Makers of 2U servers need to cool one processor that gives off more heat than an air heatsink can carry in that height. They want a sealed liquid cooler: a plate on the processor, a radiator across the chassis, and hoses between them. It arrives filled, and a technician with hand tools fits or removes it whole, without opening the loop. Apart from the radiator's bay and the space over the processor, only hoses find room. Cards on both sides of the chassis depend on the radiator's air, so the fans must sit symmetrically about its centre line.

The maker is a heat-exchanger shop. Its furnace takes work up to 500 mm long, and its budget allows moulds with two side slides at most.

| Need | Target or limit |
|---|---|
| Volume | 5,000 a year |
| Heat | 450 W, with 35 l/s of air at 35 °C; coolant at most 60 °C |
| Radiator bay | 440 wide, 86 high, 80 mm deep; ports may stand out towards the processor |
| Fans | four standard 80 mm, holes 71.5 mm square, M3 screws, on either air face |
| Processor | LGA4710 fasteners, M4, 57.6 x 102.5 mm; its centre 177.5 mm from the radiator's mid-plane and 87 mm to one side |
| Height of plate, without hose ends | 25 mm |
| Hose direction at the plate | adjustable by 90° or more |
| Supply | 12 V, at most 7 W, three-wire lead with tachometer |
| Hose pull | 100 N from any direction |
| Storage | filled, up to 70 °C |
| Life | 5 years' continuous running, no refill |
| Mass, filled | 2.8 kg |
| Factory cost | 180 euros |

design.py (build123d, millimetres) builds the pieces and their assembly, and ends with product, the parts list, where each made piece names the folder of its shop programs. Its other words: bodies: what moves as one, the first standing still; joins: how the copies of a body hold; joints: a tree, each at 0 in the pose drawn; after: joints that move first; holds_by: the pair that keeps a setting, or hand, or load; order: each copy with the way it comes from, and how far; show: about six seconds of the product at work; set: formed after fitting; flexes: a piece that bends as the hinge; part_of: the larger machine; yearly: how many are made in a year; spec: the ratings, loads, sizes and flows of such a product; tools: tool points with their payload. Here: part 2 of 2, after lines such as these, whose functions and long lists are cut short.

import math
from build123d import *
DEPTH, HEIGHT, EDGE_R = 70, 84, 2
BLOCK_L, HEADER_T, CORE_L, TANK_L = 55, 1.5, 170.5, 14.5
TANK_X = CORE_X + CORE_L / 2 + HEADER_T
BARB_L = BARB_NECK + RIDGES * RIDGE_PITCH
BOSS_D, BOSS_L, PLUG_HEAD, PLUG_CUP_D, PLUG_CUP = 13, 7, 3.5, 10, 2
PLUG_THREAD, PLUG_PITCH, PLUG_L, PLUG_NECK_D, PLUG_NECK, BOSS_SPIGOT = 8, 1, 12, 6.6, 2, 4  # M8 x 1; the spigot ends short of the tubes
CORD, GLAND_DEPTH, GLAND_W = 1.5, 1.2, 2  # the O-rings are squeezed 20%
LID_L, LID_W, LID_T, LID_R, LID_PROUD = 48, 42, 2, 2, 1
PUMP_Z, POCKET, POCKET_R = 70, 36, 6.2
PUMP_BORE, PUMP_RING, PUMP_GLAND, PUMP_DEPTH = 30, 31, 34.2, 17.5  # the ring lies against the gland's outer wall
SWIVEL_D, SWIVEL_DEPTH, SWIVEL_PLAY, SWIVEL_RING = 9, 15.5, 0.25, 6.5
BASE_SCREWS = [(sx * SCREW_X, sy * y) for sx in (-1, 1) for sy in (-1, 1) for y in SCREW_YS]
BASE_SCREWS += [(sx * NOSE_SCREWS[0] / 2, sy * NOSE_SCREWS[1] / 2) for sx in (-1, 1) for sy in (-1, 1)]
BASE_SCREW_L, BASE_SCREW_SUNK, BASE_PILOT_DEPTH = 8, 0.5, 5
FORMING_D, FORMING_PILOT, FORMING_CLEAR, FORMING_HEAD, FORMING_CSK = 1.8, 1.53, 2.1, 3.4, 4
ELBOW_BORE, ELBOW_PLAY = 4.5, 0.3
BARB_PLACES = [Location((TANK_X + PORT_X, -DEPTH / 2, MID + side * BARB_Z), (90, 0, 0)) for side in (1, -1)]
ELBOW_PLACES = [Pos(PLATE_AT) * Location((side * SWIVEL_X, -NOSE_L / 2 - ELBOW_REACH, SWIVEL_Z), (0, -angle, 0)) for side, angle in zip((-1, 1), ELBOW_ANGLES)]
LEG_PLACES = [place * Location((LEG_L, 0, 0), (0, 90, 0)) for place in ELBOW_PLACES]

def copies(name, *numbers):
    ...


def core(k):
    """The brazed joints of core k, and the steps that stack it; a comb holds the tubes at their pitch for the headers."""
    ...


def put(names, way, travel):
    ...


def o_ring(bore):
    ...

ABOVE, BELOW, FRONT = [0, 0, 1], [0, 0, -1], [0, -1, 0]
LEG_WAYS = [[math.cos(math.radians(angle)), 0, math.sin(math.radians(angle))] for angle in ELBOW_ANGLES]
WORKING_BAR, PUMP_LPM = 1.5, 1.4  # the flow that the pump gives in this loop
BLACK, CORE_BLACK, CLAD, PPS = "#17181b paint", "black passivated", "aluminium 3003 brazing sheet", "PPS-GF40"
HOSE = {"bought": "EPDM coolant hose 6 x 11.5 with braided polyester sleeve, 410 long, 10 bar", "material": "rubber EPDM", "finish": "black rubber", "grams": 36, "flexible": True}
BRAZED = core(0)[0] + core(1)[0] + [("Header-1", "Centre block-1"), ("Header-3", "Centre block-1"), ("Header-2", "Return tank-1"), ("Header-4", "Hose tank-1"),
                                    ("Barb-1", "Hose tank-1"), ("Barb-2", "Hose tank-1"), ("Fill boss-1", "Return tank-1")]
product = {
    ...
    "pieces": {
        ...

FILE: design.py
        "Hose tank": {"folder": "hose_tank", "material": "aluminium 6063-T6", "finish": BLACK},
        "Return tank": {"folder": "return_tank", "material": "aluminium 6063-T6", "finish": BLACK},
        "Barb": {"folder": "barb", "material": "aluminium 6063-T6", "finish": BLACK},

        "Fill boss": {"folder": "fill_boss", "material": "aluminium 6063-T6", "finish": BLACK,
                      "threads": [{"male": False, "d": PLUG_THREAD, "pitch": PLUG_PITCH, "from": [0, 0, BOSS_L - GLAND_DEPTH], "to": [0, 0, -BOSS_SPIGOT]}]},
        "Fill plug": {"folder": "fill_plug", "material": "stainless steel 304", "finish": "stainless steel",
                      "threads": [{"male": True, "d": PLUG_THREAD, "pitch": PLUG_PITCH, "from": [0, 0, -PLUG_NECK], "to": [0, 0, -PLUG_L]}]},
        "Pump body": {"folder": "pump_body", "material": PPS, "finish": "black plastic"},
        "Holder": {"folder": "holder", "material": PPS, "finish": "black plastic"},
        "Impeller": {"folder": "impeller", "material": PPS, "finish": "black plastic"},
        "Driver board": {"folder": "driver_board", "material": "FR4", "finish": "green plastic"},
        "Lid": {"folder": "lid", "material": "aluminium 5052-H32", "finish": BLACK},
        "Base": {"folder": "base", "material": "copper", "finish": "copper"},
        "Flow pad": {"folder": "flow_pad", "material": "rubber EPDM", "finish": "black rubber"},
        "Cover": {"folder": "cover", "material": PPS, "finish": "#26282e plastic"},
        "Spine plate": {"folder": "spine_plate", "material": "aluminium 5052-H32", "finish": "dark grey anodised"},
        "Elbow": {"folder": "elbow", "material": PPS, "finish": "#1c1d20 plastic"},
        "Lock key": {"folder": "lock_key", "material": "stainless steel 304", "finish": "stainless steel"},
        "Collar": {"folder": "collar", "material": "aluminium 6063-T6", "finish": "black anodised", "set": True},
        "Return hose": HOSE,
        "Supply hose": HOSE,
        # Flow and pressure are those of the whole pump, free and shut off
        "Stator": {"bought": "wound stator 26 x 7 with a key notch, six poles, three-phase, of a brushless pump motor 12 V 5.6 W 6000 rpm, 2.9 l/min 0.24 bar", "material": "steel", "finish": "copper", "grams": 18},
        "Magnet": {"bought": "ferrite ring magnet 12 x 7 x 8, four poles, bore with a flat", "material": "ferrite", "finish": "dark grey plastic", "grams": 3},
        "Shaft": {"bought": "ground ceramic shaft 2 x 22 with a flat at one end", "material": "ceramic", "finish": "white plastic", "grams": 0.3},
        "Bush": {"bought": "graphite bush 2 x 4 x 14 with two flushing grooves", "material": "graphite", "finish": "dark grey plastic", "grams": 0.3},
        "Thrust washer": {"bought": "ceramic thrust washer 2.2 x 5 x 0.8", "material": "ceramic", "finish": "white plastic", "grams": 0.05},
        "Plate seal": {"bought": "EPDM O-ring of 2 mm cord, 70 bore before it is laid in its groove", "material": "rubber EPDM", "finish": "black rubber", "grams": 0.8},
        "Pump ring": o_ring(PUMP_RING),
        "Plug ring": o_ring(PLUG_THREAD),
        "Swivel ring": o_ring(SWIVEL_RING),
        # The M2 screws go in with thread locker, which is not drawn
        "Holder screw": {"bought": "ISO7045 M2x6", "finish": "stainless steel"},
        "Board screw": {"bought": "TAPPING 2.2x6.5", "finish": "stainless steel"},
        "Lid screw": {"bought": "ISO10642 M2x6", "finish": "stainless steel"},
        "Base screw": {"bought": f"countersunk thread-forming screw for plastics {FORMING_D} x {BASE_SCREW_L}, hexalobular, stainless A2", "material": "stainless steel 304",
                       "finish": "stainless steel", "grams": 0.15, "threads": [{"male": True, "d": FORMING_D, "pitch": -0.8, "from": [0, 0, -1], "to": [0, 0, -BASE_SCREW_L]}]},
    },
    "bodies": {"frame": ["Centre block-1"], "rotor": ["Impeller-1", "Magnet-1", "Bush-1"],
               "return elbow": ["Elbow-1", "Collar-3", "Swivel ring-1", "Swivel ring-2"], "supply elbow": ["Elbow-2", "Collar-4", "Swivel ring-3", "Swivel ring-4"]},
    # Barbs and fill boss are brazed with rings of filler, which are not drawn
    "joins": [[a, b, "braze"] for a, b in BRAZED] + [
        ["Holder-1", "Shaft-1", "overmould"], ["Stator-1", "Holder-1", "glue"], ["Stator-1", "Driver board-1", "solder"],
        ["Impeller-1", "Magnet-1", "overmould"], ["Impeller-1", "Bush-1", "overmould"], ["Pump body-1", "Holder-1", "press"],
        ["Spine plate-1", "Cover-1", "glue"],  # acrylic transfer tape
        ["Collar-1", "Return hose-1", "crimp"], ["Collar-3", "Return hose-1", "crimp"], ["Collar-2", "Supply hose-1", "crimp"], ["Collar-4", "Supply hose-1", "crimp"],
        # The hoses are stretched over the ridges and squeezed by the collars, and drawn at their free size
        ["Return hose-1", "Barb-1", "press"], ["Return hose-1", "Elbow-1", "press"], ["Supply hose-1", "Barb-2", "press"], ["Supply hose-1", "Elbow-2", "press"]],
    "joints": [{"name": "pump", "type": "hinge", "on": "frame", "moves": "rotor", "at": [0, 0, PUMP_Z], "axis": [0, 0, 1]},
               # Each elbow turns on its rings from the other elbow to the level of the chip face; it is not the swivel that flexes but its hose
               {"name": "return swivel", "type": "hinge", "on": "frame", "moves": "return elbow", "at": tuple(ELBOW_PLACES[0].position), "axis": FRONT, "range": [0, 143],
                "holds_by": ["Swivel ring-1", "Cover-1"], "flexes": "Return hose-1"},
               {"name": "supply swivel", "type": "hinge", "on": "frame", "moves": "supply elbow", "at": tuple(ELBOW_PLACES[1].position), "axis": FRONT, "range": [-52, 91],
                "after": {"return swivel": 110}, "holds_by": ["Swivel ring-3", "Cover-1"], "flexes": "Supply hose-1"}],
    "order": [
        {"group": "left core", "steps": core(0)[1]},
        {"group": "right core", "steps": core(1)[1]},
        {"group": "radiator", "steps": [
            {"put": ["Centre block-1"]}, put(["@left core"], [-1, 0, 0], 10), put(["@right core"], [1, 0, 0], 10),
            put(["Return tank-1"], [-1, 0, 0], 10), put(["Hose tank-1"], [1, 0, 0], 10), put(["Barb-1", "Barb-2", "Fill boss-1"], FRONT, 10)]},
        {"put": ["@radiator"]},
        {"group": "rotor", "steps": [{"put": ["Magnet-1", "Bush-1"]}, put(["Impeller-1"], BELOW, 20)]},
        # The pump is built, soldered and run on the bench, and goes in and out as one cartridge
        {"group": "pump", "steps": [
            {"put": ["Shaft-1"]}, put(["Holder-1"], ABOVE, 20), put(["Stator-1"], ABOVE, 20), put(["Driver board-1"], ABOVE, 15), put(copies("Board screw", 1, 2), ABOVE, 15),
            put(["@rotor"], BELOW, 25), put(["Thrust washer-1"], BELOW, 10), put(["Pump body-1"], BELOW, 10)]},
        put(["Pump ring-1"], ABOVE, 20), put(["@pump"], ABOVE, 40), put(copies("Holder screw", 1, 2, 3, 4), ABOVE, 25),
        put(["Lid-1"], ABOVE, 10), put(copies("Lid screw", 1, 2, 3, 4), ABOVE, 10),
        {"group": "return elbow", "steps": [{"put": ["Elbow-1"]}, put(copies("Swivel ring", 1, 2), [0, 1, 0], 10)]},
        {"group": "supply elbow", "steps": [{"put": ["Elbow-2"]}, put(copies("Swivel ring", 3, 4), [0, 1, 0], 10)]},
        {"group": "cold plate", "steps": [
            {"put": ["Cover-1"]}, put(["Spine plate-1"], ABOVE, 10), put(["@supply elbow"], FRONT, 20), put(["@return elbow"], FRONT, 30), put(["Lock key-1"], BELOW, 20),
            put(["Flow pad-1", "Plate seal-1"], BELOW, 10), put(["Base-1"], BELOW, 10), put(copies("Base screw", *range(1, len(BASE_SCREWS) + 1)), BELOW, 15)]},
        put(["@cold plate"], ABOVE, 30),
        put(copies("Collar", 1, 2), FRONT, 20),
        *[put([f"Collar-{k + 3}"], way, 20) for k, way in enumerate(LEG_WAYS)],
        put(["Supply hose-1"], FRONT, 20), put(["Return hose-1"], FRONT, 20),
        # Before it is plugged the loop is tested at 2.25 bar, evacuated, and filled by weight at 20 C to 35 ml short of full
        put(["Plug ring-1"], FRONT, 10), put(["Fill plug-1"], FRONT, 15)],
    "show": [{"move": {"pump": 2160}, "seconds": 6, "steady": True}],

    "spec": {"volts": 12, "watts": 5.6, "size": [2 * (TANK_X + TANK_L), None, HEIGHT + LID_PROUD],
             "grams": 2490,  # filled; 545 of them are coolant
             "mates": [["Side plate-1", "fan 80 seat"]],
             "loads": [{"in": "Cover-1", "bar": WORKING_BAR}, {"in": "Holder-1", "bar": WORKING_BAR}, {"on": "Barb-1", "newtons": 100, "way": BELOW},
                       {"on": "Elbow-1", "newtons": 100, "way": FRONT}, {"on": "Elbow-1", "newtons": 100, "way": LEG_WAYS[0]}],
             # One hand lifts the cold plate by its ridge, the other the radiator; the socket's fasteners, the fans and the pump's lead belong to the server
             "swap": {"pull": ABOVE, "grip": "Cover-1", "tools": True},
             "air": {"in": FRONT, "watts": 500, "rise": 12},
             # The glycol is inhibited. The air gathers in the tops of the block's rooms and of the tanks, and holds the loop to 0.7 bar at 60 C and 1.1 bar at 70 C
             "loop": {"of": "PG25", "lpm": PUMP_LPM, "bar": WORKING_BAR},
             "flows": [{"of": "PG25", "bar": WORKING_BAR, "bore": ELBOW_BORE, "lpm": PUMP_LPM, "in": tuple((BARB_PLACES[0] * Pos(0, 0, BARB_L)).position), "out": tuple((BARB_PLACES[1] * Pos(0, 0, BARB_L)).position)},
                       {"of": "PG25", "bar": WORKING_BAR, "bore": ELBOW_BORE, "lpm": PUMP_LPM, "in": tuple((LEG_PLACES[1] * Pos(0, 0, BARB_L - 2)).position), "out": tuple((LEG_PLACES[0] * Pos(0, 0, BARB_L - 2)).position)}]},
}
